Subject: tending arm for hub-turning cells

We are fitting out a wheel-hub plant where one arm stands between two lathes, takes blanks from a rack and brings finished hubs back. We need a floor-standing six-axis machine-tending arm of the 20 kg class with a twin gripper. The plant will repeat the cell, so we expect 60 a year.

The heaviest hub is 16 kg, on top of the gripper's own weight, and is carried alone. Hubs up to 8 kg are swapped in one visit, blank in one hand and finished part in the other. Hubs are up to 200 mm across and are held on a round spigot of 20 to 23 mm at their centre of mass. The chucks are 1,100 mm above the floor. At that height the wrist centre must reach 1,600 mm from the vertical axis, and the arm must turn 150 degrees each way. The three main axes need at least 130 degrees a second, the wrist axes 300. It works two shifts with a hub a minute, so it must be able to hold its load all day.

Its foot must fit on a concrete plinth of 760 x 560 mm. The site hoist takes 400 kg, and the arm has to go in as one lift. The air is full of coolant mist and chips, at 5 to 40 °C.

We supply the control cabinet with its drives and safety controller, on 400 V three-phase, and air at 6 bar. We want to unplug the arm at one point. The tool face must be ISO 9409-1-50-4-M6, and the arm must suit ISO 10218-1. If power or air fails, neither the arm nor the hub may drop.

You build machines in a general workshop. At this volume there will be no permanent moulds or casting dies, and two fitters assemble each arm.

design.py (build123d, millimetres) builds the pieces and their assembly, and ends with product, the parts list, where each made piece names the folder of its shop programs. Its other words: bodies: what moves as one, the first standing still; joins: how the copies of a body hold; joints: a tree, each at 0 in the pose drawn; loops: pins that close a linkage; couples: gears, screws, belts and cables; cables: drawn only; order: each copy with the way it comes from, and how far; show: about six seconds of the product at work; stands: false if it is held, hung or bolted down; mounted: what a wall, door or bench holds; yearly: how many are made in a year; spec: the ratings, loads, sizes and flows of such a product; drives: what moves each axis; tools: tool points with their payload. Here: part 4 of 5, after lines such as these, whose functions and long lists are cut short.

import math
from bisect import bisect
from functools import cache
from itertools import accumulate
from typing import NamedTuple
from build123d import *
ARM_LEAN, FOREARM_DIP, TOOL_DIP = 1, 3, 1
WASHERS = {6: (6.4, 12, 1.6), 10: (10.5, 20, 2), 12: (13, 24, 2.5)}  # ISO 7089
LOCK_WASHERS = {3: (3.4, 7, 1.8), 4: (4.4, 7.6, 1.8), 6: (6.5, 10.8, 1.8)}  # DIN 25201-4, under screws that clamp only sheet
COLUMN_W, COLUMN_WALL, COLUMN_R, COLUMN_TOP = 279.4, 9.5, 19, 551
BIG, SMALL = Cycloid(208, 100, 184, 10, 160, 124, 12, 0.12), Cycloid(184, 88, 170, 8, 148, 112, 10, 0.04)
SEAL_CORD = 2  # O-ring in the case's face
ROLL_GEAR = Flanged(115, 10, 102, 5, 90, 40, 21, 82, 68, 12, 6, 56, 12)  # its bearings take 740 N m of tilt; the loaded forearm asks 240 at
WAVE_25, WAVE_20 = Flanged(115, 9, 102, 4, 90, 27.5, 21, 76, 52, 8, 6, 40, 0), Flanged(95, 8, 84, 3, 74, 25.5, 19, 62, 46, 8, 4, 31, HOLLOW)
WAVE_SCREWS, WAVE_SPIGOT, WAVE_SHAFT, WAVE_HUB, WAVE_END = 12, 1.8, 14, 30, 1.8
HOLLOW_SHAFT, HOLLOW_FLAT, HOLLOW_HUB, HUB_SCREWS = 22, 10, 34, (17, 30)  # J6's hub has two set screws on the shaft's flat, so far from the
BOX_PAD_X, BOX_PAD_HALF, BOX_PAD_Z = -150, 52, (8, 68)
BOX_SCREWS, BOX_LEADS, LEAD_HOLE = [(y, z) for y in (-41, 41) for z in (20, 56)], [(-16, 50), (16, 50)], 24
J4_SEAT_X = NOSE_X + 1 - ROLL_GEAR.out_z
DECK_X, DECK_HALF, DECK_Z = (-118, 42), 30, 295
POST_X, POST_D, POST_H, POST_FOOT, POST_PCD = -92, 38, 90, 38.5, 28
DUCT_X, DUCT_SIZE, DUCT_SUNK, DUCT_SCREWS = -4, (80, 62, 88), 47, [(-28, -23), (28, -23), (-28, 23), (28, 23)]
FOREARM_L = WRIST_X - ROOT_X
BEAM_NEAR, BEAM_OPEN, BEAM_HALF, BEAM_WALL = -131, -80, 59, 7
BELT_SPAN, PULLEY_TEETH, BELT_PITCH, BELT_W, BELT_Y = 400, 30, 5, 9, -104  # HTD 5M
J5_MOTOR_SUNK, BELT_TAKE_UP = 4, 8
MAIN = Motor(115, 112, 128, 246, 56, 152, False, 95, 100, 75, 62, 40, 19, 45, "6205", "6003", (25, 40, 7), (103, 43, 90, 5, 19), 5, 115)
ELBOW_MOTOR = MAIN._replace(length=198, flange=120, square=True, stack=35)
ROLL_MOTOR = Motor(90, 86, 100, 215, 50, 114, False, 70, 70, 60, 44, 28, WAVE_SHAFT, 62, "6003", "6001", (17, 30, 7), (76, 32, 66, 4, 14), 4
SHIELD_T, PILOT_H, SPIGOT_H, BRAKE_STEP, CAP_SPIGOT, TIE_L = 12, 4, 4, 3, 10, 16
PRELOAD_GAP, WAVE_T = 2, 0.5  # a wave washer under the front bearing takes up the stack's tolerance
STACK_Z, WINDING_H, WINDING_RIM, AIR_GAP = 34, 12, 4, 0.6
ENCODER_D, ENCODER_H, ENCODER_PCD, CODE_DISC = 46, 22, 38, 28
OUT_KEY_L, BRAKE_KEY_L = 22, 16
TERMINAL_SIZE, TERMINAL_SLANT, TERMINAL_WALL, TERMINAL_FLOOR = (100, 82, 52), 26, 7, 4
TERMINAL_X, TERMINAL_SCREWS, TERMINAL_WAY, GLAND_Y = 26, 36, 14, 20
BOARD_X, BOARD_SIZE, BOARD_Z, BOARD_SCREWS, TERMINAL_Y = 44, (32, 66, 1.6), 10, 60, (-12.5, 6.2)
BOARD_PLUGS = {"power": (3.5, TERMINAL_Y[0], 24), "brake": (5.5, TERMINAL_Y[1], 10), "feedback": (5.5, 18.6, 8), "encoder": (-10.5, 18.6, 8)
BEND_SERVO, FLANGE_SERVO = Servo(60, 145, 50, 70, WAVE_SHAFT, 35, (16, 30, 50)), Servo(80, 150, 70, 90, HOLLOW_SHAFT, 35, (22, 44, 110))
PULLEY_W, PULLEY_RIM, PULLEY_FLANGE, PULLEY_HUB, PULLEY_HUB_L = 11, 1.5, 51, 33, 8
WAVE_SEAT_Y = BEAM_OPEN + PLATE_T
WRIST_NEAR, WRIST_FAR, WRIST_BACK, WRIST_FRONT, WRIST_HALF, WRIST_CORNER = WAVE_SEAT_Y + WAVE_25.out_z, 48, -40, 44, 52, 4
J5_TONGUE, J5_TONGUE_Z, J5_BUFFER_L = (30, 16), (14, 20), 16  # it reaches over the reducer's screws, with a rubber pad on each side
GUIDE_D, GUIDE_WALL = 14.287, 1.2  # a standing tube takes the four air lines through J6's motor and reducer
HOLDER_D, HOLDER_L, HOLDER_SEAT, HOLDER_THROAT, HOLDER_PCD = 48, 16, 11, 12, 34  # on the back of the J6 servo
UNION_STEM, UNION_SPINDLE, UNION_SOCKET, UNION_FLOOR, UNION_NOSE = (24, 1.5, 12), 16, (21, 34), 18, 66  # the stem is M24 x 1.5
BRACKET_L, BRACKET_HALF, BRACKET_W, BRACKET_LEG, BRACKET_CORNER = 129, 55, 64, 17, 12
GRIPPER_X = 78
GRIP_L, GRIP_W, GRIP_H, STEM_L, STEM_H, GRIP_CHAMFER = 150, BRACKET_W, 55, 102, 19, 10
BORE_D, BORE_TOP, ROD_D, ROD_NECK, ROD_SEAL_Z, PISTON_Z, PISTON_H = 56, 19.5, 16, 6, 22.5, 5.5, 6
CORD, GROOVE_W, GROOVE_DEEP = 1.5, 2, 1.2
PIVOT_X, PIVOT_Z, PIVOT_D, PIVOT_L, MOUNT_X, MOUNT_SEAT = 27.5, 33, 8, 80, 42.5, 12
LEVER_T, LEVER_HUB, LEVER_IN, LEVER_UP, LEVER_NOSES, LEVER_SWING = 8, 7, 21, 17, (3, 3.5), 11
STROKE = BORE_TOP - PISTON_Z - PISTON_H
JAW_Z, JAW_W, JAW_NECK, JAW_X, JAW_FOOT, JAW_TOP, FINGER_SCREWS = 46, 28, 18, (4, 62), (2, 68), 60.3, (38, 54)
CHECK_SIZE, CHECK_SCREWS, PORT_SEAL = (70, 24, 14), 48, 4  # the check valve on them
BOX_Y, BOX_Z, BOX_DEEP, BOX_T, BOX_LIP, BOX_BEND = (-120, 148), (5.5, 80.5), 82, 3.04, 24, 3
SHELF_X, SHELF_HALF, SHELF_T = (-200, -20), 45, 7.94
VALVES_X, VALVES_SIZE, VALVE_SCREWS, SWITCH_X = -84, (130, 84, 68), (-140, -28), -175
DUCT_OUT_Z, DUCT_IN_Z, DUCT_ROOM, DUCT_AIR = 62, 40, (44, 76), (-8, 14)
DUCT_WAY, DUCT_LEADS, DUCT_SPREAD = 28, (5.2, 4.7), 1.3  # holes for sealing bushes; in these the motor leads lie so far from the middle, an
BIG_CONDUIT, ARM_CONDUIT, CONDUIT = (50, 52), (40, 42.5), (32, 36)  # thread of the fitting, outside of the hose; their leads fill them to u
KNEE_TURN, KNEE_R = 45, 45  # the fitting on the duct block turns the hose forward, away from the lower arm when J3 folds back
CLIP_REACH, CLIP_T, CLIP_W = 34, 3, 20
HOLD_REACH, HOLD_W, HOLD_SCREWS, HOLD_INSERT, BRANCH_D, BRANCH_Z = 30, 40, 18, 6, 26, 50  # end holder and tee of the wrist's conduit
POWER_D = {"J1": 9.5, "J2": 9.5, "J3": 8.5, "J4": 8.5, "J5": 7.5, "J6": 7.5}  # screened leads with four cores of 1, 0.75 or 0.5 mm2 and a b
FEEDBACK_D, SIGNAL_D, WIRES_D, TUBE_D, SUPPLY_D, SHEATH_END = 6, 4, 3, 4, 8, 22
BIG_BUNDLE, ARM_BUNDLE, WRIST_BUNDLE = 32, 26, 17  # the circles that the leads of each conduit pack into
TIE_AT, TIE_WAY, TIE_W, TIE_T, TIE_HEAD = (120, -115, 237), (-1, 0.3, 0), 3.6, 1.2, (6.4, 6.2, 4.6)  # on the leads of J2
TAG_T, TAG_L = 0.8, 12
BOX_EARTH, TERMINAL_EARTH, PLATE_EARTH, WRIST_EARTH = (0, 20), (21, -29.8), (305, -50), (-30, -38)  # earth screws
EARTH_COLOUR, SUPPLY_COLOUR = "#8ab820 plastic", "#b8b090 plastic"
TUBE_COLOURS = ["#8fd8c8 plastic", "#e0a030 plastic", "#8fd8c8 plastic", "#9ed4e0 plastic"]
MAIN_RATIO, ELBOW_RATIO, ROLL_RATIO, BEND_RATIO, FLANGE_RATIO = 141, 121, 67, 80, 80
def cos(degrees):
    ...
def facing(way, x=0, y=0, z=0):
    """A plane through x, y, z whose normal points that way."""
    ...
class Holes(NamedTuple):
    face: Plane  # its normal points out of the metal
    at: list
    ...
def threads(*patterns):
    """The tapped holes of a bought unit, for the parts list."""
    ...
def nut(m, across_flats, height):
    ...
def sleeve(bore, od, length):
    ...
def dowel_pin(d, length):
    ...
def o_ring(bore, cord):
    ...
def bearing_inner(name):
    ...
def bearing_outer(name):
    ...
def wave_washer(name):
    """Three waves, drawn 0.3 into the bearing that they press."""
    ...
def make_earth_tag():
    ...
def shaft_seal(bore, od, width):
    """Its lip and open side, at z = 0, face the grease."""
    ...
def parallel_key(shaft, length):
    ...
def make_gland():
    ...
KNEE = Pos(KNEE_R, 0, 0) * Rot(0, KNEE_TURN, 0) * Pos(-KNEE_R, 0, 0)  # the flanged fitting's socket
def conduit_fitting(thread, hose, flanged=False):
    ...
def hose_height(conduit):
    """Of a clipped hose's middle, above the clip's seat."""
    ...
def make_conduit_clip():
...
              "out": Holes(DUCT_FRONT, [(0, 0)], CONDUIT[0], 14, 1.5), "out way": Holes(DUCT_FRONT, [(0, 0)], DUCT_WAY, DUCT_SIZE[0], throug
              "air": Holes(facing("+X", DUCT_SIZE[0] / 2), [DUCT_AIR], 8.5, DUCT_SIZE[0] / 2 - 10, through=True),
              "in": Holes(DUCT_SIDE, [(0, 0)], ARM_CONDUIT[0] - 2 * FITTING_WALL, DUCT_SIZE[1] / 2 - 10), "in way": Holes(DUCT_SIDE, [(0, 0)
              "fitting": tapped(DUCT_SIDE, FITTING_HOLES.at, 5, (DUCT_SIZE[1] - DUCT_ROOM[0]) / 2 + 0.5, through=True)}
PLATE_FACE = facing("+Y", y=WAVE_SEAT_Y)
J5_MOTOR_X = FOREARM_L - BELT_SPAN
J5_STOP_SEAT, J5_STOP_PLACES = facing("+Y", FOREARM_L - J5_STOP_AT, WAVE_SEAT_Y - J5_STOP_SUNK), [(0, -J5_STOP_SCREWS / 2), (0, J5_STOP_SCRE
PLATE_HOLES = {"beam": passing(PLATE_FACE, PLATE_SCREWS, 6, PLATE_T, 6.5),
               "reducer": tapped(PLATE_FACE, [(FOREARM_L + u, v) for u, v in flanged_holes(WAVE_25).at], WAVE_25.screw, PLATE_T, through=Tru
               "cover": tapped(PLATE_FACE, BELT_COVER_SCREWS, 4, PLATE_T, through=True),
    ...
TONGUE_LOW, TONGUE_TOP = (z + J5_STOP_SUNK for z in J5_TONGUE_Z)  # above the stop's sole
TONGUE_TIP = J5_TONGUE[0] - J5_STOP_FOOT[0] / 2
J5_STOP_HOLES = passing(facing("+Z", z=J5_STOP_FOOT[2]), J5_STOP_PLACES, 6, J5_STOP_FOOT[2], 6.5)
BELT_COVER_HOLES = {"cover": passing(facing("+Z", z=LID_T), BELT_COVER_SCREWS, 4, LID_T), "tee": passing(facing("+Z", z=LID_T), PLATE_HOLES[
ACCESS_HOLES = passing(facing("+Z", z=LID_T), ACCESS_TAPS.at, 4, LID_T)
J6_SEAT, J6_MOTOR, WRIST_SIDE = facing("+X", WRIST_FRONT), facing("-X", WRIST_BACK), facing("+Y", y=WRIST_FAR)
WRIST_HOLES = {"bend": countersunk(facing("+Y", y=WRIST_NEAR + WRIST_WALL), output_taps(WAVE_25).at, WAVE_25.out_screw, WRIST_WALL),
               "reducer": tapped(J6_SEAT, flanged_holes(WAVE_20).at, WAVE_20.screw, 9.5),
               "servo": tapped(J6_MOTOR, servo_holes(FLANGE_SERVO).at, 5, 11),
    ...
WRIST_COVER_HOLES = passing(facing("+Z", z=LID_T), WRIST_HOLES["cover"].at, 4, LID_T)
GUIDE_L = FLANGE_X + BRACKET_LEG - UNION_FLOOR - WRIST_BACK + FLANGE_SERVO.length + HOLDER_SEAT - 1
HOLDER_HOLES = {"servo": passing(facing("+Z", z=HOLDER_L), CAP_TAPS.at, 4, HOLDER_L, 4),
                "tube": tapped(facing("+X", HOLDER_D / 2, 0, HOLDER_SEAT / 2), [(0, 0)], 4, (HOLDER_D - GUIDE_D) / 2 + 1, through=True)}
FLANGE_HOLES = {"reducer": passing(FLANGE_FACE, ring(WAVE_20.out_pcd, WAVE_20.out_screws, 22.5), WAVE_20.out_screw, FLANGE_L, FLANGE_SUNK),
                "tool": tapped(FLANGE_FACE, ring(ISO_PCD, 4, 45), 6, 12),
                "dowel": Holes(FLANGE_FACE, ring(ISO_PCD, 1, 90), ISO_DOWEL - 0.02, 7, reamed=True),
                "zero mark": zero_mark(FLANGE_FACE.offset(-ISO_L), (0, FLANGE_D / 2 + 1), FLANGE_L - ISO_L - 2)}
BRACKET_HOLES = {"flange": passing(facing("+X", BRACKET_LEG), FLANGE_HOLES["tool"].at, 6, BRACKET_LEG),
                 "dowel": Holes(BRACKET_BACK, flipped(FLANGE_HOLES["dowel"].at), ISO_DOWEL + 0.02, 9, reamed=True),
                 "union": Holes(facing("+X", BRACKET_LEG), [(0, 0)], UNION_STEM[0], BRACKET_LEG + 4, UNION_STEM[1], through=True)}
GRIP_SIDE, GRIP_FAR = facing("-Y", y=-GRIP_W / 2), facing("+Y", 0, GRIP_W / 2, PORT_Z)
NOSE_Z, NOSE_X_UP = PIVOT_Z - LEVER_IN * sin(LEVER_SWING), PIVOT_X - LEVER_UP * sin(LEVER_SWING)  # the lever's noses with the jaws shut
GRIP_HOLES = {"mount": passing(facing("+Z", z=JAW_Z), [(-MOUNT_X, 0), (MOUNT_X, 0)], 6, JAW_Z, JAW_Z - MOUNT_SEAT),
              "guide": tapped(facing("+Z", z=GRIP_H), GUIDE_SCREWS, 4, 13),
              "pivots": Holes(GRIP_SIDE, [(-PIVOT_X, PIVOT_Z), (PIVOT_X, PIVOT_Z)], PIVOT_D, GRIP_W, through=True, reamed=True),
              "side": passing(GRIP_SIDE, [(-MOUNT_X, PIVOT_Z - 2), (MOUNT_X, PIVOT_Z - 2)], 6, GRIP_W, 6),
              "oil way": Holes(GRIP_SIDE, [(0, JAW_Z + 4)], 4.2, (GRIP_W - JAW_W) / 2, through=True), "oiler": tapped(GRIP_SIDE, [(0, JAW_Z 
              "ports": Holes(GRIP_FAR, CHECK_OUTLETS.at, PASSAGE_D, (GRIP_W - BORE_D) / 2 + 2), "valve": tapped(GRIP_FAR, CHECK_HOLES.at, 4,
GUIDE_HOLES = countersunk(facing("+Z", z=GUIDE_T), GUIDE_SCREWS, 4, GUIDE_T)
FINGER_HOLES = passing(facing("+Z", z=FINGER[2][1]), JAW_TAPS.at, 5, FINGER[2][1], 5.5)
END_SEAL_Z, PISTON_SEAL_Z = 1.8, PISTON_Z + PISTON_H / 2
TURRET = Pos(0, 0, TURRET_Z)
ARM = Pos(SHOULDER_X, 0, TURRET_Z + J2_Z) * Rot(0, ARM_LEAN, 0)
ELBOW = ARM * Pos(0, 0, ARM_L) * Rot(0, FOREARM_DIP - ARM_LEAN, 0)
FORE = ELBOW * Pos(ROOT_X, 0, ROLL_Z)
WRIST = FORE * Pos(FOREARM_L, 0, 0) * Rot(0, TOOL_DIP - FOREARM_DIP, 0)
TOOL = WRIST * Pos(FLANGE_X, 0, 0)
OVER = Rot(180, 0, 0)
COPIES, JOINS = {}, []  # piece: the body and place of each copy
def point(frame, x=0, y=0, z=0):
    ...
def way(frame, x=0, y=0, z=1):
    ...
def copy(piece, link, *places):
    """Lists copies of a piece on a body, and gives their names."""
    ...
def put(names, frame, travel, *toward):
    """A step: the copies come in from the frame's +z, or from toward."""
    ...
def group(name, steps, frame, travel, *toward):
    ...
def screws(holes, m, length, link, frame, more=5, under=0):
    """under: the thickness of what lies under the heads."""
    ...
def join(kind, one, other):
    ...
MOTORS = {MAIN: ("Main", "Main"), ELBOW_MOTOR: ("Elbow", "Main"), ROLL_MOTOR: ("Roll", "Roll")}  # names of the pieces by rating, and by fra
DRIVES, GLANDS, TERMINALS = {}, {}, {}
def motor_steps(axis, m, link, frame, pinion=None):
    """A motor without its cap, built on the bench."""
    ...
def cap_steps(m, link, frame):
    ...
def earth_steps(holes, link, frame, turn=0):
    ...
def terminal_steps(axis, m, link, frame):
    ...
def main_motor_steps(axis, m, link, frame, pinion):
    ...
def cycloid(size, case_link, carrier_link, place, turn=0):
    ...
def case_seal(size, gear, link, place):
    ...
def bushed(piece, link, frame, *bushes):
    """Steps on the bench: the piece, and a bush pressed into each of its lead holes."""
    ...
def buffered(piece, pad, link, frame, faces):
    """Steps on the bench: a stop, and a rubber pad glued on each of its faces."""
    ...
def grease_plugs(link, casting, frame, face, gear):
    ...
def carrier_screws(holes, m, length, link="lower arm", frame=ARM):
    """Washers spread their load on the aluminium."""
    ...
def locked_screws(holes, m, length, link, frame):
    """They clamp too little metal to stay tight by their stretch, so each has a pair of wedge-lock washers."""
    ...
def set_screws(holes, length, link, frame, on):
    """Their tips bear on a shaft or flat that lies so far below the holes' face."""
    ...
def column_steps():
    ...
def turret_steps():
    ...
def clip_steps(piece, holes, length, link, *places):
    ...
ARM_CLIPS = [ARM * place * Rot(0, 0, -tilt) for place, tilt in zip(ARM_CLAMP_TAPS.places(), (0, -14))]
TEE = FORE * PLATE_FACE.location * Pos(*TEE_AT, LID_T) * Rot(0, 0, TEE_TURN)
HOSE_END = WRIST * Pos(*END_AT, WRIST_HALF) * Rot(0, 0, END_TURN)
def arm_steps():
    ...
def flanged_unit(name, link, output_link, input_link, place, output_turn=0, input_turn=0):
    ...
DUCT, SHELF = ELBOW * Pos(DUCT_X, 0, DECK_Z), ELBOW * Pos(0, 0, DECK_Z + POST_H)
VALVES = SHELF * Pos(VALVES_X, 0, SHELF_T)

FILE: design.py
def elbow_steps():
    gear, roll, unit = ELBOW * J3_SEAT.location, ELBOW * J4_MOTOR.location * Rot(0, 0, 180), ELBOW * ROLL.offset(J4_SEAT_X).location
    ports = [VALVES * place for place in VALVE_PORTS.places()]
    bench = [{"put": copy("Elbow housing", "elbow", ELBOW)}, put(case_seal("Elbow", SMALL, "elbow", gear), gear, 100),
             put(cycloid("Elbow", "elbow", "lower arm", gear, ARM_LEAN - FOREARM_DIP), gear, 100), screws(case_holes(J3_MOTOR, SMALL), SMALL.screw, 40, "elbow", ELBOW),
             grease_plugs("elbow", "Elbow housing", ELBOW, J3_MOTOR, SMALL),
             *group("J4 motor", motor_steps("J4", ROLL_MOTOR, "elbow", roll), roll, 280), screws(front_shield_holes(ROLL_MOTOR)["mount"], 5, 20, "elbow", roll), *cap_steps(ROLL_MOTOR, "elbow", roll),
             put(flanged_unit("Roll", "elbow", "forearm", "J4 rotor", unit, 0, 180), unit, 70), screws(flanged_holes(ROLL_GEAR), ROLL_GEAR.screw, 20, "elbow", unit),
             *terminal_steps("J4", ROLL_MOTOR, "elbow", roll), screws(ROLL_HUB_HOLE, 5, 25, "J4 rotor", unit, 20)]
    join("glue", bench[-1]["put"], ["Roll rotor shaft-1"])  # thread locker
    front, side = DUCT * DUCT_FRONT.location, DUCT * DUCT_SIDE.location
    duct = bushed("Duct block", "elbow", DUCT, *((bush, face * Pos(0, 0, -through) * OVER) for bush, face, through in zip(("Valve lead bush", "Motor lead bush"), (front, side), DUCT_SIZE)))
    steps = [*group("elbow", bench, gear, 40, 0, 0, -1), *carrier_screws(ARM_HOLES[1], SMALL.out_screw, 35),
             *main_motor_steps("J3", ELBOW_MOTOR, "elbow", ELBOW * J3_MOTOR.location * Rot(0, 0, 90), "Elbow reducer pinion"),
             *group("duct block", duct, DUCT, 20), screws(DUCT_HOLES["screws"], 5, 50, "elbow", DUCT, DUCT_SUNK),
             put(copy("Conduit fitting", "elbow", front), front, 20), put(copy("Arm conduit flange", "elbow", side), side, 20), screws(FITTING_HOLES, 5, 16, "elbow", side, 40)]
    post, switch = ELBOW * Pos(POST_X, 0, DECK_Z), SHELF * Pos(SWITCH_X, 0, 0) * OVER
    return steps + [put(copy("Valve post", "elbow", post), DUCT, 20), screws(POST_HOLES["deck"], 10, 50, "elbow", post, POST_H - POST_FOOT), put(copy("Valve shelf", "elbow", SHELF), DUCT, 20),
                    screws(SHELF_HOLES["post"], 4, 16, "elbow", SHELF), put(copy("Pressure switch", "elbow", switch), switch, 15),
                    put(copy("Valve island", "elbow", VALVES) + copy("Valve solenoids", "elbow", VALVES), DUCT, 30), screws(VALVE_HOLES, 5, 25, "elbow", VALVES),
                    put(copy("Push-in fitting", "elbow", *ports), ports[0], 6)]


BEND_UNIT = FORE * facing("+Y", FOREARM_L, WAVE_SEAT_Y).location
BEND_MOTOR = FORE * facing("+Y", J5_MOTOR_X, WAVE_SEAT_Y - J5_MOTOR_SUNK).location
FLANGE_MOTOR = WRIST * J6_MOTOR.location * Rot(0, 0, 90)


def servo_unit(name, link, rotor, place):
    return copy(f"{name} servo case", link, place) + copy(f"{name} servo cap", link, place) + copy(f"{name} servo shaft", rotor, place)


def forearm_steps():
    cap, cover = FORE * BULKHEAD.location, FORE * PLATE_FACE.location
    pulleys = [FORE * facing("+Y", J5_MOTOR_X, BELT_Y).location, FORE * facing("-Y", FOREARM_L, BELT_Y).location]
    keys = [BEND_MOTOR * Pos(0, 0, 10 - BEND_SERVO.shaft_end), BEND_UNIT * Pos(0, 0, BELT_Y + PULLEY_W / 2 + PULLEY_RIM - WAVE_SEAT_Y - 11)]
    unit, servo = flanged_unit("Bend", "forearm", "wrist", "J5 input", BEND_UNIT, TOOL_DIP - FOREARM_DIP), servo_unit("Bend", "forearm", "J5 rotor", BEND_MOTOR)
    DRIVES["J5"] = [servo[0], servo[2]]
    bench = [{"put": copy("Forearm plate", "forearm", FORE)}, put(unit, BEND_UNIT, 70), screws(flanged_holes(WAVE_25), WAVE_25.screw, 20, "forearm", BEND_UNIT), put(servo, BEND_UNIT, 50),
             put(copy("Nut plate", "forearm", FORE * facing("-Y", J5_MOTOR_X, BEAM_OPEN).location), BEND_UNIT, 40, 0, 0, -1), screws(servo_holes(BEND_SERVO), 5, 25, "forearm", BEND_MOTOR)]
    stop = FORE * J5_STOP_SEAT.location
    pads = [stop * facing(side, TONGUE_TIP - J5_BUFFER_L / 2, y, (TONGUE_LOW + TONGUE_TOP) / 2).location for side, y in (("-Y", -J5_TONGUE[1] / 2), ("+Y", J5_TONGUE[1] / 2))]
    bench += [*group("wrist stop", buffered("Wrist stop", "Wrist buffer", "forearm", stop, pads), stop, 30), screws(J5_STOP_HOLES, 6, 20, "forearm", stop)]
    for link, shaft, pulley, place in zip(("J5 rotor", "J5 input"), (servo[2:], unit[2:]), pulleys, keys):
        key = copy(f"Key 5x{BRAKE_KEY_L}", link, place)
        join("press", key, shaft)
        bench += [put(key, place, 8, 1, 0, 0), put(copy("Pulley", link, pulley), BEND_UNIT, 40, 0, 0, -1), set_screws(PULLEY_TAP, 8, link, pulley, (PULLEY_HUB - WAVE_SHAFT) / 2)]
        join("glue", bench[-1]["put"], bench[-2]["put"])  # thread locker
    bench.append({"put": copy("Belt", "forearm", pulleys[0] * Pos(BELT_SPAN / 2, 0, 0)), "in_place": "wound"})  # endless: hooked behind the reducer pulley's flange, then slid on the servo's
    forearm, dowels = copy("Forearm", "forearm", FORE), copy("Dowel 6x14", "forearm", *(FORE * place for place in PLATE_PINS.places(PLATE_PINS.depth)))
    for dowel in dowels:
        join("press", [dowel], forearm)
    return [*group("forearm", [{"put": forearm}, put(dowels, BEND_UNIT, 15)], FORE, 20, 1, 0, 0), *carrier_screws(ROOT_HOLES, ROLL_GEAR.out_screw, 25, "forearm", FORE),
            put(copy("Access cap", "forearm", cap), cap, 10), *locked_screws(ACCESS_HOLES, 4, 12, "forearm", cap),
            *group("forearm plate", bench, BEND_UNIT, 60), screws(PLATE_HOLES["beam"], 6, 16, "forearm", FORE),
            put(copy("Belt cover", "forearm", cover), cover, 10), *locked_screws(BELT_COVER_HOLES["cover"], 4, 12, "forearm", cover), *clip_steps("Conduit tee", HOLD_HOLES, 20, "forearm", TEE),
            *earth_steps(PLATE_HOLES["earth"], "forearm", FORE, -90)]


def wrist_steps():
    unit, cover = WRIST * J6_SEAT.location, WRIST * WRIST_SIDE.location
    flange = unit * Pos(0, 0, WAVE_20.out_z)
    servo = servo_unit("Flange", "wrist", "J6 rotor", FLANGE_MOTOR)
    DRIVES["J6"] = [servo[0], servo[2]]
    steps = [put(copy("Wrist body", "wrist", WRIST), cover, 20), screws(WRIST_HOLES["bend"], WAVE_25.out_screw, 20, "wrist", WRIST),
             put(flanged_unit("Flange", "wrist", "tool", "J6 rotor", unit, 22.5), unit, 90), screws(flanged_holes(WAVE_20), WAVE_20.screw, 16, "wrist", unit),
             put(servo, FLANGE_MOTOR, 45), screws(servo_holes(FLANGE_SERVO), 5, 20, "wrist", FLANGE_MOTOR, FLANGE_SERVO.length), set_screws(HUB_TAPS, 6, "J6 rotor", unit, HOLLOW_HUB / 2 - HOLLOW_FLAT)]
    for screw in steps[-1]["put"]:
        join("glue", [screw], ["Flange reducer input-1"])  # thread locker
    plate, dowel = copy("Tool flange", "tool", flange), copy("Dowel 6x14", "tool", flange * FLANGE_HOLES["dowel"].places(FLANGE_HOLES["dowel"].depth)[0])
    join("press", dowel, plate)
    return steps + [put(copy("Wrist cover", "wrist", cover), cover, 10), *locked_screws(WRIST_COVER_HOLES, 4, 12, "wrist", cover), *earth_steps(WRIST_HOLES["earth"], "wrist", WRIST, 90),
                    *clip_steps("Conduit end", HOLD_HOLES, 16, "wrist", HOSE_END), *group("tool flange", [{"put": plate}, put(dowel, unit, 15)], unit, 10),
                    screws(FLANGE_HOLES["reducer"], WAVE_20.out_screw, 20, "tool", flange)]


GRIPPERS = {"upper": TOOL * Pos(GRIPPER_X, 0, BRACKET_HALF), "lower": TOOL * Pos(GRIPPER_X, 0, -BRACKET_HALF) * Rot(0, 180, 0)}
CHECK_VALVES = {name: frame * GRIP_FAR.location * Rot(0, 0, turn) for (name, frame), turn in zip(GRIPPERS.items(), (0, 180))}  # their inlets face forward
UNION, HOLDER = TOOL * facing("+X", BRACKET_LEG).location, FLANGE_MOTOR * Pos(0, 0, FLANGE_SERVO.length)
HANDS = {"front": 0, "rear": 180}  # each gripper's two jaws


def gripper_steps(name, frame):
    case, piston = copy("Gripper body", "tool", frame), copy("Piston", f"{name} piston", frame)
    DRIVES[name] = case + piston
    pivots, guide, valve = [frame * place for place in GRIP_HOLES["pivots"].places()], frame * Pos(0, 0, GRIP_H), CHECK_VALVES[name]
    oiler, inlets = frame * GRIP_HOLES["oiler"].places()[0], [valve * place for place in CHECK_INLETS.places()]
    bench = [{"put": case}, {"put": copy("Rod seal", "tool", frame * Pos(0, 0, ROD_SEAL_Z)), "in_place": "opened"},  # it is folded into its groove
             *group(f"{name} piston", [{"put": piston}, put(copy("Piston seal", f"{name} piston", frame * Pos(0, 0, PISTON_SEAL_Z)), frame, 12, 0, 0, -1)], frame, 45, 0, 0, -1)]
    sides = {hand: frame * Rot(0, 0, turn) for hand, turn in HANDS.items()}
    for hand, side in sides.items():
        lever = side * Pos(PIVOT_X, LEVER_T / 2, PIVOT_Z) * Rot(90, 0, 0) * Rot(0, 0, LEVER_SWING)
        bench.append({"put": copy("Lever", f"{name} {hand} lever", lever), "path": [[6 * c for c in way(side, 1, 0, 0)], [45 * c for c in way(side)]]})
    bench += [put(copy("Pivot bolt", "tool", *pivots), pivots[0], PIVOT_L + 5), put(copy("Nut M8", "tool", *(place * Pos(0, 0, -GRIP_W) * OVER for place in pivots)), pivots[0], 20, 0, 0, -1),
              put(copy("Oil plug", "tool", oiler), oiler, 10),
              *group(f"{name} check valve", [{"put": copy("Check valve", "tool", valve)}, put(copy("Push-in fitting", "tool", *inlets), inlets[0], 6),
                                             put(copy("Port seal", "tool", *(valve * place for place in CHECK_OUTLETS.places(GROOVE_DEEP / 2))), valve, 5, 0, 0, -1)], valve, 20),
              screws(CHECK_HOLES, 4, 20, "tool", valve)]
    steps = [*group(f"{name} end cap", [{"put": copy("End cap", "tool", frame)}, put(copy("Piston seal", "tool", frame * Pos(0, 0, END_SEAL_Z)), frame, 10)], frame, 10),
             *group(f"{name} gripper", bench, frame, 15), screws(GRIP_HOLES["mount"], 6, 25, "tool", frame)]
    steps += [put(copy("Jaw", f"{name} {hand} jaw", side), frame, 20) for hand, side in sides.items()]
    steps += [put(copy("Guide plate", "tool", guide), frame, 15), screws(GUIDE_HOLES, 4, 16, "tool", guide)]
    for hand, side in sides.items():
        finger = side * Pos(0, 0, JAW_TOP)
        steps += [put(copy("Finger", f"{name} {hand} jaw", finger), frame, 15), screws(FINGER_HOLES, 5, 16, f"{name} {hand} jaw", finger)]
    return steps


def tool_steps():
    face, bracket = TOOL * facing("+X").location, copy("Tool bracket", "tool", TOOL)
    union = [{"put": copy("Air union", "tool", UNION) + copy("Air union spindle", "wrist", UNION)},  # the four tubes are pushed on its barbs first
             put(copy("Guide tube", "wrist", UNION * Pos(0, 0, -UNION_FLOOR - GUIDE_L)), face, 25, 0, 0, -1), set_screws(SPINDLE_TAP, 3, "wrist", UNION, (UNION_SOCKET[0] - GUIDE_D) / 2)]
    return [put(bracket, face, 15), screws(BRACKET_HOLES["flange"], 6, 25, "tool", TOOL), *group("air union", union, face, GUIDE_L + BRACKET_L + 10),
            put(copy("Tube holder", "wrist", HOLDER), HOLDER, 20), screws(HOLDER_HOLES["servo"], 4, 20, "wrist", HOLDER), set_screws(HOLDER_HOLES["tube"], 16, "wrist", HOLDER, (HOLDER_D - GUIDE_D) / 2),
            *(step for name, frame in GRIPPERS.items() for step in gripper_steps(name, frame))]


ORDER = column_steps() + turret_steps() + arm_steps() + elbow_steps() + forearm_steps() + wrist_steps() + tool_steps()


def copies(piece, shape):
    return [place * shape for _, place in COPIES[piece]]


# ================================================================ conduits, leads and air tubes
def run(d, finish, *stations):
    """A cable through stations (body, frame, point, direction)."""
    return {"d": d, "finish": finish, "through": [[link, point(frame, *at), way(frame, *toward)] for link, frame, at, toward in stations]}


def clipped(clip):
    return "lower arm", clip, (CLIP_REACH, 0, hose_height(ARM_CONDUIT)), (0, -1, 0)


def held(link, holder, sense, *along):
    return [(link, holder, (HOLD_REACH, y, hose_height(CONDUIT)), (0, sense, 0)) for y in along]


def into_hose(link, insert, at, depth):
    """A lead enters a conduit through a sealing insert, and joins the bundle in its middle."""
    return [*((link, insert, (*at, z), (0, 0, -1)) for z in (6, -HOLD_INSERT)), (link, insert, (at[0] / 2, at[1] / 2, -depth), (0, 0, -1))]


def into_end(way, aside=(0, 0)):
    return into_hose("wrist", HOSE_END * END_FACE.location, [a + b for a, b in zip(END_WAYS[way][0], aside)], HOLD_W / 2)


def into_tee(way):
    return into_hose("forearm", TEE * BRANCH_FACE.location, BRANCH_WAYS[way][0], BRANCH_Z - hose_height(CONDUIT))


def from_gland(link, gland):
    """A lead's sheath ends inside the terminal box's wall, and it leaves through the gland."""
    return [(link, gland, (0, 0, -SHEATH_END), (0, 0, 1)), (link, gland, (0, 0, 27), (0, 0, 1))]


def hose_ways():
    """The stations of each conduit: from the column to the cable box, along the lower arm, over the forearm to the tee, and on to the wrist."""
    world, inlet, outlet = Pos(), *(TURRET * BOX_HOLES[end].places()[0] for end in ("in", "out"))
    column = OUTLET_HOLE.face.location
    side, front = DUCT * DUCT_SIDE.location * KNEE, DUCT * DUCT_FRONT.location
    return {"base": [("base", column, (0, 0, 15), (0, 0, 1)), ("base", column, (0, 0, 44), (0, 0, 1)), ("base", world, (60, -270, 312), (0.1, -1, 0.1)),
                     ("base", world, (20, -445, 142), (-0.22, -0.2, -0.95)), ("base", world, (-125, -462, 33), (-1, 0.07, 0.12)), ("base", world, (-272, -415, 225), (0, 0.15, 1)),
                     ("turret", world, (-217, -348, 585), (0.15, 0.35, 0.95)), ("turret", inlet, (0, 0, 42), (0, 0, -1)), ("turret", inlet, (0, 0, 15), (0, 0, -1))],
            "arm": [("turret", outlet, (0, 0, 15), (0, 0, 1)), ("turret", outlet, (0, 0, 44), (0, 0, 1)), ("turret", world, (-55, 340, 695), (1, 0.15, -0.25)),
                    ("turret", world, (210, 320, 770), (0.6, -0.2, 0.8)), ("lower arm", ARM, (-42, 272, 130), (-0.1, -0.2, 1)), *map(clipped, ARM_CLIPS),
                    ("lower arm", ARM, (22, 350, 690), (0, 0.75, 1)), ("elbow", ELBOW, (15, 385, 210), (0.2, -0.3, 1)), ("elbow", ELBOW, (80, 270, 323), (0.35, -1, 0.25)),
                    ("elbow", side, (0, 0, 44), (0, 0, -1)), ("elbow", side, (0, 0, 15), (0, 0, -1))],
            "forearm": [("elbow", front, (0, 0, 15), (0, 0, 1)), ("elbow", front, (0, 0, 44), (0, 0, 1)), ("elbow", ELBOW, (180, 0, 445), (0.55, 0, 0.83)), ("elbow", ELBOW, (275, 8, 518), (1, 0.05, -0.05)),
                        ("forearm", FORE, (240, 15, 257), (0.8, 0, -0.6)), ("forearm", FORE, (296, 12, 170), (0, -0.15, -1)), ("forearm", FORE, (276, -16, 85), (0, -0.3, -1)), *held("forearm", TEE, -1, HOLD_W / 2, 0)],
            "wrist": [*held("forearm", TEE, -1, 0, -HOLD_W / 2), ("forearm", FORE, (358, 16, -52), (0.4, 0.9, -0.15)), ("forearm", FORE, (440, 80, -76), (0.9, 0.05, -0.45)),
                      ("forearm", FORE, (520, 80, -120), (1, 0, 0)),  # beside the J6 servo's swing
                      ("wrist", WRIST, (10, 80, -84), (1, 0, 0.8)), ("wrist", WRIST, (52, 98, 0), (0.1, 0.05, 1)), ("wrist", WRIST, (34, 60, 73), (-0.6, -0.8, 0.15)), *held("wrist", HOSE_END, 1, -HOLD_W / 2, 0)]}


def conduits():
    return [run(conduit[1], "black plastic", *stations) for conduit, stations in zip((BIG_CONDUIT, ARM_CONDUIT, CONDUIT, CONDUIT), hose_ways().values())]


def motor_leads():
    leads = []
    for k, (side, kind) in enumerate(((-1, "power"), (1, "feedback"))):
        size = lambda axis: (POWER_D[axis], FEEDBACK_D)[k]
        into_box = lambda y: [("turret", TURRET, (-128, y, BOX_LEADS[0][1] + 4.5 * side), (-1, 0, 0)), ("turret", TURRET, (-158, y, BOX_LEADS[0][1] + 4.5 * side), (-1, 0, 0)),
                              *(("turret", TURRET, (BOX_MID[0] - 0.3 * y, end, BOX_LEADS[0][1] + 4.5 * side), (0, -1, 0)) for end in (y - 35, BOX_Y[0] + 25))]
        into_duct = lambda x: [("elbow", DUCT, (x, y, DUCT_IN_Z + DUCT_LEADS[1] * side), (0, 1, 0)) for y in (-38, 10)]
        tied = (*TIE_AT[:2], TIE_AT[2] + side * (FEEDBACK_D, POWER_D["J2"])[k] / 2)
        leads += [run(size("J1"), "black rubber", *from_gland("turret", GLANDS["J1"][k]), ("turret", TURRET, (-112, 16 + 14 * side, 122), (0.4, 0, -1)), ("turret", TURRET, (-92, 22 + 10 * side, 80), (0, 0, -1)), *into_box(BOX_LEADS[1][0])),
                  run(size("J2"), "black rubber", *from_gland("turret", GLANDS["J2"][k]), ("turret", TURRET, tied, TIE_WAY),
                      ("turret", TURRET, (52, -100 + 4.5 * side, 175), (-0.5, 0, -1)), ("turret", TURRET, (-35, -100, 70 + 4.5 * side), (-1, 0.3, -0.4)), ("turret", TURRET, (-92, -48, 50 + 4.5 * side), (-0.3, 1, 0)), *into_box(BOX_LEADS[0][0])),
                  run(size("J3"), "black rubber", *from_gland("elbow", GLANDS["J3"][k]), ("elbow", ELBOW, (65 + 6 * side, -100, 175), (0.7, 0.1, 0.7)), ("elbow", ELBOW, (118 + 4.5 * side, -76, 258), (-0.1, 0.1, 1)),
                      ("elbow", ELBOW, (50, -76, 322 + 4.5 * side), (-1, 0, 0.2)), *into_duct(-DUCT_LEADS[0])),
                  run(size("J4"), "black rubber", *from_gland("elbow", GLANDS["J4"][k]), ("elbow", ELBOW, (35, -112, 210 + 9 * side), (1, 0.2, -0.15)), ("elbow", ELBOW, (104 + 4.5 * side, -90, 250), (0, 0.2, 1)),
                      ("elbow", ELBOW, (50, -66, 318 + 4.5 * side), (-1, 0, 0.3)), *into_duct(DUCT_LEADS[0])),
                  run(size("J5"), "black rubber", ("forearm", BEND_MOTOR, (BEND_SERVO.width / 2 + BEND_SERVO.plug[0], -7 * side, 92), (1, 0, 0)), *into_tee(kind)),
                  run(size("J6"), "black rubber", ("wrist", HOLDER, (FLANGE_SERVO.width / 2 + FLANGE_SERVO.plug[0] / 2, -7 * side, 0), (0, 0, 1)), ("wrist", WRIST, (-222, 18 * side, -12), (0, 0, 1)),
                      ("wrist", WRIST, (-180, 16 * side - 8, 56), (1, -0.2, 0.3)), ("wrist", WRIST, (-95, 10 * side - 32, 69), (1, 0, 0)), *into_end(kind))]
    return leads


def inner_leads():
    """In each made motor: the phases and the brake go to their terminals, the thermistor to the encoder, and that to its plug. The two leads from outside end in plugs too."""
    leads = []
    for axis, (m, link, frame, box) in TERMINALS.items():
        top, wall, level = m.length - m.cap + CAP_SPIGOT, m.width / 2 - 15.5, m.length - TERMINAL_X
        plugged = lambda name: (link, box, (BOARD_X + BOARD_PLUGS[name][0], BOARD_PLUGS[name][1], BOARD_Z + BOARD_PLUGS[name][2]), (0, 0, -1))
        sheath = lambda k: (link, GLANDS[axis][k], (0, 0, 2 - SHEATH_END), (0, 0, -1))
        winding, way_y = STACK_Z + m.stack + WINDING_H - 1.5, lead_ways(m)[1][1]
        for side, start, terminal in zip((-1, 1), (winding, brake_z(m)), TERMINAL_Y):
            y = side * (way_y - 1.4)
            leads.append(run(WIRES_D, "grey plastic", (link, frame, (0, y, start), (0, 0, 1)), (link, frame, (0, y, top), (0, 0, 1)), (link, frame, (0.55 * abs(y), 0.8 * y, level), (1, -0.7 * side, 0)),
                             (link, frame, (wall, 4 * side, level + 2), (1, -0.2 * side, 0)), (link, box, (TERMINAL_X - 3, 4 * side, TERMINAL_FLOOR), (0, 0, 1)),
                             (link, box, (BOARD_X - BOARD_SIZE[0] / 2, terminal, BOARD_Z + 5), (1, 0, 0))))
        leads += [run(WIRES_D / 2, "grey plastic", *((link, frame, (-2, -way_y, z), (0, 0, 1)) for z in (winding, top)), (link, frame, (-6, -ENCODER_D / 2 + 0.8, top + 12), (0, 1, 0))),
                  run(WIRES_D, "black rubber", (link, frame, (ENCODER_D / 2, 0, level), (1, 0, 0)), (link, box, (TERMINAL_X, 0, TERMINAL_FLOOR), (0, 0, 1)),
                      (link, box, (TERMINAL_X, 3, 26), (0, 0.3, 1)), (link, box, (TERMINAL_X + 3, 12, 36), (0.4, 1, 0)), plugged("encoder")),
                  run(WIRES_D, EARTH_COLOUR, (link, box, (TERMINAL_EARTH[0], TERMINAL_EARTH[1] + TAG_L, BOARD_Z + 1.9), (0, 1, 0)), (link, box, (TERMINAL_EARTH[0] - 2, -10, 24), (0.2, 0, 1)),
                      (link, box, (BOARD_X - 4, -28, 36), (1, -0.1, -0.2)), (link, box, (BOARD_X + 16, -25, 22), (1, 0.3, -0.2)), (link, GLANDS[axis][0], (0, 0, 2 - SHEATH_END), (0, 0, 1))),
                  run(WIRES_D, "grey plastic", sheath(0), (link, box, (BOARD_X + 16, -16, 29), (-0.2, 0.2, 1)), (link, box, (BOARD_X + 11, -13, 44), (-1, 0.1, 0.2)), plugged("power")),
                  run(WIRES_D / 2, "grey plastic", sheath(0), (link, box, (BOARD_X + 19, -4, 26), (-0.2, 1, 0.4)), plugged("brake")),
                  run(WIRES_D, "black rubber", sheath(1), (link, box, (BOARD_X + 18.4, 19.4, 24.2), (-0.8, 0, 0.6)), (link, box, (BOARD_X + 13.5, 19, 25.9), (-1, 0, 0)), plugged("feedback"))]
    return leads

def harness():
    """What runs in the column, the conduits, the cable box and the duct block, and the leads of the valves and the pressure switch."""
    # The leads and tubes in a conduit are drawn as one
    hoses = hose_ways()
    in_column = [*(("base", PLUG_FACE.location, (0, 0, z), (0, 0, -1)) for z in (0, -COLUMN_WALL - 10)), ("base", Pos(), (0, -30, 238), (0.63, 0, 0.77)),
                 ("base", OUTLET_HOLE.face.location, (0, 0, -COLUMN_WALL - 10), (0, 0, 1))]
    into_duct = lambda y: [("elbow", DUCT, (-48, y, DUCT_OUT_Z), (1, 0, 0)), ("elbow", DUCT, (-20, y, DUCT_OUT_Z), (1, 0, 0)), ("elbow", DUCT, (-3, 4 + y / 4, DUCT_IN_Z + 3), (0, 0, -1))]
    return [run(BIG_BUNDLE, "black rubber", *in_column, *hoses["base"], ("turret", TURRET, (BOX_MID[0], BOX_Y[0] + 30, BOX_MID[1]), (0, 1, 0))),
            run(ARM_BUNDLE, "black rubber", *(("turret", TURRET, (BOX_MID[0], y, z), (0, 1, 0)) for y, z in ((BOX_Y[0] + 28, 40), (-10, 26), (40, 26), (BOX_Y[1] - 10, BOX_MID[1]))),
                *hoses["arm"], *(("elbow", DUCT, (0, y, DUCT_IN_Z), (0, -1, 0)) for y in (16, 4))),
            run(WIRES_D, EARTH_COLOUR, ("turret", TURRET, (BOX_PAD_X - BOX_T - 1.9, BOX_EARTH[0] + TAG_L, BOX_EARTH[1]), (0, 1, 0)), ("turret", TURRET, (BOX_PAD_X - 15, 24, 26), (-1, -0.3, 0)),
                ("turret", TURRET, (BOX_PAD_X - 23, -10, 24), (0, -1, 0)), ("turret", TURRET, (BOX_MID[0] + 4, BOX_Y[0] + 30, BOX_MID[1] - 3), (-0.3, -1, 0.3))),
            run(WIRES_D, EARTH_COLOUR, ("forearm", FORE, (PLATE_EARTH[0] + TAG_L, WAVE_SEAT_Y + 1.9, -PLATE_EARTH[1]), (1, 0, 0)), ("forearm", FORE, (334, -45, 52), (0, 1, 0)), ("forearm", FORE, (324, 4, 28), (-0.5, 0.2, -0.8)), *into_tee("earth")),
            run(WIRES_D, EARTH_COLOUR, ("wrist", WRIST, (WRIST_EARTH[0] - TAG_L, WRIST_EARTH[1], WRIST_HALF + 1.9), (-1, 0, 0)), ("wrist", WRIST, (-53, -28, 58), (0.1, 1, 0.3)), *into_end("earth")),
            run(WRIST_BUNDLE, "black rubber", ("elbow", DUCT, (-4, 4, DUCT_IN_Z + 5), (1, -0.2, 0.9)), ("elbow", DUCT, (18, 0, DUCT_OUT_Z - 3.2), (1, 0, 0)), *hoses["forearm"][1:]),
            run(WRIST_BUNDLE, "black rubber", *hoses["wrist"]),
            run(SIGNAL_D, "black rubber", ("elbow", VALVES, (-VALVES_SIZE[0] / 2 - 60, VALVE_Y[0], 69), (0, 0, 1)), ("elbow", VALVES, (-118, -54, 66), (0.1, -0.3, -1)),
                ("elbow", ELBOW, (-165, -54, 372), (0.7, 0.1, -0.7)), ("elbow", ELBOW, (POST_X, -28, DECK_Z + DUCT_OUT_Z), (1, 0.3, 0)), *into_duct(-8.4)),
            run(SIGNAL_D, "black rubber", ("elbow", SHELF, (SWITCH_X, 0, -78), (0, 0, -1)), ("elbow", ELBOW, (-155, 22, 296), (0.7, 0.5, 0.6)), ("elbow", ELBOW, (POST_X, 24, 348), (1, -0.1, 0.4)), *into_duct(8.4))]


def air_tubes():
    """The supply, and four lines from the valves: into the wrist's conduit, from its end through the guide tube to the union, and from that to the grippers."""
    tubes = [run(SUPPLY_D, SUPPLY_COLOUR, ("elbow", DUCT, (0, 4, DUCT_IN_Z - 8), (0, 0, -1)), *(("elbow", DUCT, (x, *DUCT_AIR), (1, 0, 0)) for x in (16, DUCT_SIZE[0] / 2 + 2)),
                 ("elbow", ELBOW, (52, -40, 298), (-0.6, -0.8, -0.2)), ("elbow", ELBOW, (-50, -66, 300), (-1, -0.1, 0.4)), ("elbow", ELBOW, (-98, -74, 375), (0, 0, 1)), ("elbow", VALVES, (0, -55, 40), (0, 1, 0))),
             run(TUBE_D, SUPPLY_COLOUR, *(("elbow", SHELF, (SWITCH_X, 0, z), (0, 0, 1)) for z in (SHELF_T / 2, SHELF_T + 2)),  # straight out of the switch's stem, clear of the shelf
                 *(("elbow", VALVES, (x, 0, 2 + 3 * TUBE_D), (1, 0, 0)) for x in (SWITCH_X - VALVES_X + 3 * TUBE_D, -VALVES_SIZE[0] / 2)))]
    inlets = [valve * place for valve in CHECK_VALVES.values() for place in CHECK_INLETS.places()]
    for k, (colour, port, (dy, dz), inlet) in enumerate(zip(TUBE_COLOURS, VALVE_PORTS.places(), TUBE_PACK, inlets)):
        row, up, outlet = (k - 1.5) * (TUBE_D + 0.1), 1 if k < 2 else -1, UNION * UNION_PORTS.places()[(1, 3, 2, 0)[k]]
        tubes += [run(TUBE_D, colour, ("elbow", VALVES * port, (0, 0, 8), (0, 0, 1)), ("elbow", VALVES * port, (0, 0, 60), (0, 0, 1)), ("elbow", ELBOW, (-298 + 8 * k, 5 * k, 325), (0, 0, -1)),
                      ("elbow", ELBOW, (-205, 30 + dy, 238 + 8 * k), (1, 0.1, 0.1)), ("elbow", ELBOW, (-105, 36 + dy, 345 + dz), (1, 0, 0.4)), *(("elbow", DUCT, (x, DUCT_SPREAD * dy, DUCT_OUT_Z + DUCT_SPREAD * dz), (1, 0, 0)) for x in (-42, -33)),
                      *(("elbow", DUCT, (x, row, DUCT_OUT_Z + 7.3), (1, 0, 0)) for x in (10, DUCT_SIZE[0] / 2 + 15))),
                  run(TUBE_D, colour, ("wrist", UNION, (dy, dz, -UNION_FLOOR - 7), (0, 0, -1)), ("wrist", WRIST, (WRIST_BACK - FLANGE_SERVO.length - HOLDER_L - 2, dy, dz), (-1, 0, 0)),
                      ("wrist", WRIST, (dz - 230, dy, 26), (0, 0, 1)), ("wrist", WRIST, (-185, dy - 10, 72 - dz), (1, -0.25, 0.3)), ("wrist", WRIST, (-95, dy - 31, 82 - dz), (1, 0, 0)), *into_end("air", (dy, dz))),
                  run(TUBE_D, colour, ("tool", outlet, (0, 0, 1 - UNION_PORTS.depth), (0, 0, 1)), ("tool", outlet, (0, 0, 6), (0, 0, 1)), ("tool", TOOL, (135, 12 + dy, up * (4 + 5 * (k % 2))), (1, 0.3, 0)),
                      ("tool", TOOL, (168 - 8 * (k % 2), 30, 38 * up), (0, 0.2, up)), ("tool", inlet, (0, 0, 20), (0, 0, -1)), ("tool", inlet, (0, 0, 8), (0, 0, -1)))]
    return tubes


# ================================================================ parts list
YELLOW, BLACK, BLACK_ALLOY, BARE, DARK = "#e9ae0c paint", "#1c1f24 paint", "#1d1f26 anodised aluminium", "aluminium", "blackened steel"
STEEL, ALLOY, CAST_ALLOY = "mild steel S235", "aluminium 6061-T6", "aluminium A356"
MADE = {"Floor plate": (STEEL, BLACK), "Column": (STEEL, BLACK), "Gusset": (STEEL, BLACK), "Column head": (STEEL, BLACK), "Base": (STEEL, BLACK), "Stop block": ("structural steel S355", DARK),
        "Turret": ("ductile iron", YELLOW), "Cable box": ("steel DC01", BLACK), "Cable box cover": ("steel DC01", BLACK), "Lower arm": (CAST_ALLOY, YELLOW),
        "Elbow housing": (CAST_ALLOY, YELLOW), "Duct block": (ALLOY, BLACK_ALLOY), "Valve post": (ALLOY, BARE), "Valve shelf": (STEEL, BLACK),
        "Forearm": (CAST_ALLOY, YELLOW), "Forearm plate": (ALLOY, YELLOW), "Belt cover": (ALLOY, YELLOW), "Nut plate": (STEEL, DARK), "Access cap": (ALLOY, YELLOW),
        "Wrist body": (ALLOY, BLACK_ALLOY), "Wrist cover": (ALLOY, BLACK_ALLOY), "Tool flange": ("steel C45", DARK),
        "Tool bracket": (ALLOY, "#4a4038 anodised aluminium"), "Gripper body": (ALLOY, "#3a3634 anodised aluminium"), "Guide plate": ("steel C45", DARK), "End cap": (ALLOY, BARE),
        "Piston": ("alloy steel 42CrMo4", DARK), "Lever": ("alloy steel 42CrMo4", DARK), "Jaw": ("alloy steel 42CrMo4", DARK), "Finger": ("alloy steel 42CrMo4", DARK),
        "Terminal box": (ALLOY, BLACK_ALLOY), "Terminal lid": (ALLOY, BLACK_ALLOY), "Terminal board": ("FR4", "green")}
for own, size in MOTORS.values():
    MADE |= {f"{own} front shield": (ALLOY, BLACK_ALLOY), f"{own} motor housing": ("aluminium 6063-T6", BLACK_ALLOY), f"{own} rotor shaft": ("steel C45", "bright steel"),
             f"{size} rear shield": ("steel C45", DARK), f"{size} motor cap": (ALLOY, BARE)}
MADE |= {"Stop buffer": ("rubber NBR", "black rubber"), "Guide tube": ("stainless steel 304", "stainless steel"), "Tube holder": (ALLOY, BLACK_ALLOY),
         "Wrist stop": ("structural steel S355", DARK), "Wrist buffer": ("rubber NBR", "black rubber")}


def unit(name, material, finish, grams, *taps, male=()):
    """A bought piece. male: diameter, pitch and length of a thread that points to -z."""
    listed = threads(*taps) + ([{"male": True, "d": male[0], "pitch": male[1], "from": [0, 0, 0], "to": [0, 0, -male[2]]}] if male else [])
    return {"bought": name, "material": material, "finish": finish, "grams": grams} | ({"threads": listed} if listed else {})


def bought_pieces():
    union = "rotary air union, four ways for tube 4, hollow stem M24x1.5"
    listed = {"Anchor": unit("floor anchor M16 with nut and large washer", "steel", "#2a2c30 paint", 160),
              "Harness socket": unit("modular heavy-duty connector 24B, 6 poles 40 A and 12 poles 10 A 500 V, 72 signal poles, earth and air, with hood and conduit adapter", "aluminium die casting", "#33363a paint", 950),
              "Earth tag": unit("ring terminal M4", "copper", "tin", 1), "Pilot seal": {"bought": "ORING 92x1.5"},
              **{f"Washer M{m}": {"bought": f"ISO7089 M{m}"} for m in WASHERS},
              **{f"Lock washer M{m}": unit(f"wedge lock washer pair DIN 25201-4 for M{m}", "hardened steel", DARK, grams) for m, grams in zip(LOCK_WASHERS, (0.3, 0.4, 0.7))},
              "Cable gland": {"bought": "GLAND M16", "finish": "nickel"}, "Nut M8": {"bought": "ISO7040 M8"}, "Dowel 6x14": {"bought": "ISO2338 6x14"}, "Dowel 8x24": {"bought": "ISO2338 8x24"},
              "Conduit clip": unit("conduit clip for corrugated hose 42.5, for M8", "PA6", "black plastic", 18), "Core plug": unit("cup core plug DIN 443, 60", "steel", "zinc steel", 45),
              "Conduit end": unit("conduit end holder for corrugated hose 36, with locking ring and multiple cable gland insert", "PA6", "black plastic", 45),
              "Conduit tee": unit("conduit tee with foot for corrugated hose 36, with locking rings and multiple cable gland insert", "PA6", "black plastic", 45),
              "Arm conduit flange": unit(f"flanged conduit elbow, {KNEE_TURN} degrees, for corrugated hose 42.5", "PA6", "black plastic", 80),
              "Cable tie": unit("cable tie 3.6 x 140, nylon, 180 N", "PA66", "black plastic", 0.7) | {"flexible": True},
              "Lead bush": unit("split sealing bush for a 24 hole, for leads of 9.5 and 6", "rubber NBR", "black rubber", 4),
              "Motor lead bush": unit("split sealing bush for a 28 hole, for two leads of 8.5 and two of 6", "rubber NBR", "black rubber", 5),
              "Valve lead bush": unit("split sealing bush for a 28 hole, for six leads or tubes of 4", "rubber NBR", "black rubber", 6),
              "Box strip": unit("self-adhesive cellular rubber strip, 3 wide, 2 high when free", "rubber NBR", "black rubber", 1) | {"flexible": True},
              "Valve island": unit("valve island, three 5/2 bistable solenoid valves 24 V 1 W", "aluminium", "#77706c paint", 900, VALVE_PORTS),
              "Valve solenoids": unit("valve island, three 5/2 bistable solenoid valves 24 V 1 W", "PA6", "black plastic", 260),
              "Pressure switch": unit("pressure switch 0 to 10 bar, 24 V, push-in port 4 in its M8 stem", "PA6", "black plastic", 90, male=(8, 1.25, SHELF_T)),
              "Push-in fitting": unit("push-in fitting M5 for tube 4", "brass", "nickel", 4, male=(5, 0.8, 4)),
              "Air union": unit(union, "steel", DARK, 380, male=UNION_STEM), "Air union spindle": unit(union, "steel", "bright steel", 110, SPINDLE_TAP),
              "Check valve": unit("pilot-operated double check valve for air, flange mounted, inlets M5", "aluminium", "aluminium", 70, CHECK_INLETS),
              "Pivot bolt": unit(f"hexagon head bolt ISO 4014 M8x{PIVOT_L}", "steel", "#6b5a4c steel", 36) | {"threads": [{"male": True, "d": 8, "pitch": 1.25, "from": [0, 0, 22 - PIVOT_L], "to": [0, 0, -PIVOT_L]}]},
              "Oil plug": {"bought": "ISO4017 M5x8", "finish": "#6b5a4c steel"},
              "Piston seal": {"bought": f"ORING {BORE_D - 3}x{CORD}"}, "Rod seal": {"bought": f"ORING {ROD_D}x{CORD}"}, "Port seal": {"bought": f"ORING {PORT_SEAL}x{CORD}"},
              "Encoder head": unit("absolute multiturn encoder kit 46, 17 bit, 5 V, bore 10, with thermistor input", "aluminium", "grey plastic", 60),
              "Encoder disc": unit("absolute multiturn encoder kit 46, 17 bit, 5 V, bore 10, with thermistor input", "aluminium", "aluminium", 15),
              "Pulley": unit("timing pulley HTD 5M, 30 teeth, 9 mm belt, one flange, bore 14, keyway", "aluminium", "aluminium", 75, PULLEY_TAP),
              "Belt": unit("timing belt HTD 5M, 9 wide, endless, 950 long, 190 teeth", "rubber", "black rubber", 35)}
    for name, (thread, hose) in (("Large conduit", BIG_CONDUIT), ("Arm conduit", ARM_CONDUIT), ("Conduit", CONDUIT)):
        listed[f"{name} fitting"] = unit(f"conduit fitting M{thread}x1.5 for corrugated hose {hose}", "PA6", "black plastic", 2 * hose, male=(thread, 1.5, 12))
        if f"{name} nut" in COPIES:
            listed[f"{name} nut"] = unit(f"lock nut M{thread}x1.5", "PA6", "black plastic", 8, Holes(facing("+Z", z=6), [(0, 0)], thread, 6, 1.5))
    for size, gear, ratio, torque, grams in (("Main", BIG, MAIN_RATIO, 1225, 13900), ("Elbow", SMALL, ELBOW_RATIO, 600, 8900)):
        name = f"cycloidal reducer {gear.od} with angular-contact main bearings and lip seal, {ratio} to 1, {torque} N m"
        listed |= {f"{size} reducer case": unit(name, "alloy steel", "grey steel", round(0.4 * grams), case_taps(gear)), f"{size} reducer pinion": unit(name, "alloy steel", "bright steel", 230),
                   f"{size} reducer carrier": unit(name, "alloy steel", "bright steel", round(0.6 * grams) - 230, carrier_taps(gear)), f"{size} reducer seal": {"bought": f"ORING {seal_bore(gear)}x{SEAL_CORD}"}}
    wave = "strain wave reducer with crossed roller bearing, unit"
    for own, gear, name, grams, taps in (("Roll", ROLL_GEAR, f"cycloidal reducer 110 with crossed roller bearings for 740 N m of tilt, keyed input bore, {ROLL_RATIO} to 1, 122 N m", (2280, 680, 240), []),
                                         ("Bend", WAVE_25, f"{wave} 25 with input shaft, {BEND_RATIO} to 1, 63 N m", (1430, 420, 200), []),
                                         ("Flange", WAVE_20, f"{wave} 20, high-torque type with hollow motor hub, {FLANGE_RATIO} to 1, 44 N m", (900, 260, 300), [HUB_TAPS])):
        listed |= {f"{own} reducer housing": unit(name, "alloy steel", DARK, grams[0]), f"{own} reducer output": unit(name, "bearing steel", DARK, grams[1], output_taps(gear)),
                   f"{own} reducer input": unit(name, "alloy steel", "bright steel", grams[2], *taps)}
    for own, servo, shaft, grams in (("Bend", BEND_SERVO, "solid", 1350), ("Flange", FLANGE_SERVO, "hollow", 2100)):
        name = f"AC servo motor {servo.width} square, {shaft} shaft, 400 V 400 W, 1.3 N m, 5000 rpm at most, with thermistor, 24 V brake and absolute encoder"
        listed |= {f"{own} servo case": unit(name, "aluminium", "black paint", grams),
                   f"{own} servo cap": unit(name, "aluminium", "aluminium", 150, *[CAP_TAPS] * (servo == FLANGE_SERVO)), f"{own} servo shaft": unit(name, "steel", "bright steel", 300)}
    for m, torque, holds, grams in ((MAIN, 10, 20, (2500, 1000)), (ELBOW_MOTOR, 5, 8, (1400, 500)), (ROLL_MOTOR, 2.4, 2, (1050, 420))):
        (own, size), name = MOTORS[m], f"frameless servo motor {m.stator} x {m.stack}, 400 V, {torque} N m at 3000 rpm, 4500 rpm at most, with thermistor"
        brake = f"spring-applied holding brake {holds} N m, 24 V, bore {m.brake[4]}, {m.brake[0]} x {m.brake[1]}"
        listed |= {f"{own} stator": unit(name, "laminated silicon steel and copper", "copper", grams[0]), f"{own} magnet rotor": unit(name, "steel ring with neodymium magnets", "nickel", grams[1]),
                   f"{own} brake body": unit(brake, "steel", "zinc steel", 650 if m == ROLL_MOTOR else 1450), f"{own} brake disc": unit(brake, "steel", "grey steel", 60 if m == ROLL_MOTOR else 150),
                   f"{size} wave washer": unit(f"wave washer for bearing {m.front}, {WAVE_T} thick, 3.2 high when free", "spring steel", DARK, 1.2 if m == ROLL_MOTOR else 2.6) | {"flexible": True},
                   f"{size} shaft seal": unit("rotary shaft seal {} x {} x {}, type A, nbr".format(*m.seal), "rubber NBR", "black rubber", 8)}
    standards = {"Cap screw": "ISO4762", "Countersunk screw": "ISO10642", "Set screw": "ISO4026"}
    for piece in COPIES:
        kind, _, size = piece.rpartition(" ")
        if kind in standards:
            listed[piece] = {"bought": f"{standards[kind]} {size}", "finish": DARK}
        elif kind == "Key":
            listed[piece] = unit(f"parallel key DIN 6885 A {size[0]}x{size}", "steel C45", "bright steel", 4)
        elif kind.startswith("Bearing"):
            listed[piece] = {"bought": kind.upper()}
    return listed


def hinge(name, on, moves, frame, axis=(0, 0, 1), limits=None):
    return {"name": name, "type": "hinge", "on": on, "moves": moves, "at": point(frame), "axis": way(frame, *axis)} | ({"range": limits} if limits else {})


def gripper_joints():
    joints, loops = [], []
    for name, frame in GRIPPERS.items():
        joints.append({"name": f"{name} grip", "type": "slide", "on": "tool", "moves": f"{name} piston", "at": point(frame), "axis": way(frame), "range": [0, STROKE]})
        for hand, turn in HANDS.items():
            side, lever, jaw = frame * Rot(0, 0, turn), f"{name} {hand} lever", f"{name} {hand} jaw"
            joints += [hinge(lever, "tool", lever, side * Pos(PIVOT_X, 0, PIVOT_Z), (0, 1, 0), [0, 2 * LEVER_SWING]),
                       {"name": jaw, "type": "slide", "on": "tool", "moves": jaw, "at": point(side, NOSE_X_UP, 0, JAW_Z), "axis": way(side, 1, 0, 0), "range": [0, 2 * (PIVOT_X - NOSE_X_UP)]}]
            loops += [{"between": [f"{name} piston", lever], "type": "slot", "at": point(side, PIVOT_X - LEVER_IN * cos(LEVER_SWING), 0, NOSE_Z), "axis": way(side, 0, 1, 0), "along": way(side, 1, 0, 0)},
                      {"between": [jaw, lever], "type": "slot", "at": point(side, NOSE_X_UP, 0, PIVOT_Z + LEVER_UP * cos(LEVER_SWING)), "axis": way(side, 0, 1, 0), "along": way(side)}]
    return joints, loops


def geared(rotor, joint, ratio, pinion, wheel):
    return {"follows": rotor, "drive": joint, "ratio": ratio, "between": [pinion, wheel], "unit": True}


def drive(joint, rated, peak, speed, brake=True):
    return {"joint": joint, "by": DRIVES[joint.removesuffix(" grip")], "rated": rated, "peak": peak, "speed": speed, "brake": brake}


if __name__ == "__main__":
    assembly = Compound(children=[
        *copies("Floor plate", make_floor_plate()),  # Floor plate
        *copies("Column", make_column()),  # Column
        *copies("Column head", make_column_head()),  # Column head
        *copies("Gusset", make_gusset()),  # Gusset
        *copies("Dowel 8x24", dowel_pin(8, 24)),  # Dowel 8x24
        *copies("Anchor", make_anchor()),  # Anchor
        *copies("Harness socket", make_harness_socket()),  # Harness socket
        *copies("Base", make_base()),  # Base
        *copies("Main reducer case", cycloid_case(BIG)),  # Main reducer case
        *copies("Main reducer carrier", cycloid_carrier(BIG)),  # Main reducer carrier
        *copies("Stop block", make_stop_block()),  # Stop block
        *copies("Stop buffer", make_stop_buffer()),  # Stop buffer
        *copies("Main reducer seal", o_ring(seal_bore(BIG), SEAL_CORD)),  # Main reducer seal
        *copies("Turret", make_turret()),  # Turret
        *copies("Main motor housing", make_main_motor_housing()),  # Main motor housing
        *copies("Main stator", stator(MAIN)),  # Main stator
        *copies("Main rotor shaft", make_main_rotor_shaft()),  # Main rotor shaft
        *copies("Main magnet rotor", magnet_rotor(MAIN)),  # Main magnet rotor
        *copies("Main front shield", make_main_front_shield()),  # Main front shield
        *copies("Main rear shield", make_main_rear_shield()),  # Main rear shield
        *copies("Main shaft seal", shaft_seal(*MAIN.seal)),  # Main shaft seal
        *copies("Bearing 6205 inner", bearing_inner("6205")),  # Bearing 6205 inner
        *copies("Bearing 6205 outer", bearing_outer("6205")),  # Bearing 6205 outer
        *copies("Bearing 6003 inner", bearing_inner("6003")),  # Bearing 6003 inner
        *copies("Bearing 6003 outer", bearing_outer("6003")),  # Bearing 6003 outer
        *copies("Key 6x22", parallel_key(MAIN.shaft, OUT_KEY_L)),  # Key 6x22
        *copies("Key 6x16", parallel_key(MAIN.shaft, BRAKE_KEY_L)),  # Key 6x16
        *copies("Encoder disc", make_encoder_disc()),  # Encoder disc
        *copies("Main wave washer", wave_washer(MAIN.front)),  # Main wave washer
        *copies("Main brake body", brake_body(MAIN)),  # Main brake body
        *copies("Main brake disc", brake_disc(MAIN)),  # Main brake disc
        *copies("Encoder head", make_encoder_head()),  # Encoder head
        *copies("Pilot seal", o_ring(92, CORD)),  # Pilot seal
        *copies("Main reducer pinion", cycloid_pinion()),  # Main reducer pinion
        *copies("Main motor cap", make_main_motor_cap()),  # Main motor cap
        *copies("Terminal box", make_terminal_box()),  # Terminal box
        *copies("Terminal board", make_terminal_board()),  # Terminal board
        *copies("Earth tag", make_earth_tag()),  # Earth tag
        *copies("Cable gland", make_gland()),  # Cable gland
        *copies("Terminal lid", make_terminal_lid()),  # Terminal lid
        *copies("Cable box", make_cable_box()),  # Cable box
        *copies("Lead bush", make_lead_bush(*LEAD_BUSHES["Lead bush"])),  # Lead bush
        *copies("Motor lead bush", make_lead_bush(*LEAD_BUSHES["Motor lead bush"])),  # Motor lead bush
        *copies("Valve lead bush", make_lead_bush(*LEAD_BUSHES["Valve lead bush"])),  # Valve lead bush
        *copies("Box strip", make_box_strip()),  # Box strip
        *copies("Large conduit fitting", conduit_fitting(*BIG_CONDUIT)),  # Large conduit fitting
        *copies("Large conduit nut", nut(BIG_CONDUIT[0], 60, 6)),  # Large conduit nut
        *copies("Conduit fitting", conduit_fitting(*CONDUIT)),  # Conduit fitting
        *copies("Arm conduit fitting", conduit_fitting(*ARM_CONDUIT)),  # Arm conduit fitting
        *copies("Arm conduit nut", nut(ARM_CONDUIT[0], 50, 6)),  # Arm conduit nut
        *copies("Arm conduit flange", conduit_fitting(*ARM_CONDUIT, flanged=True)),  # Arm conduit flange
        *copies("Cable box cover", make_cable_box_cover()),  # Cable box cover
        *copies("Lower arm", make_lower_arm()),  # Lower arm
        *copies("Core plug", make_core_plug()),  # Core plug
        *copies("Washer M12", sleeve(*WASHERS[12])),  # Washer M12
        *copies("Conduit clip", make_conduit_clip()),  # Conduit clip
        *copies("Conduit tee", make_conduit_tee()),  # Conduit tee
        *copies("Conduit end", make_conduit_end()),  # Conduit end
        *copies("Cable tie", make_cable_tie()),  # Cable tie
        *copies("Elbow housing", make_elbow_housing()),  # Elbow housing
        *copies("Elbow reducer seal", o_ring(seal_bore(SMALL), SEAL_CORD)),  # Elbow reducer seal
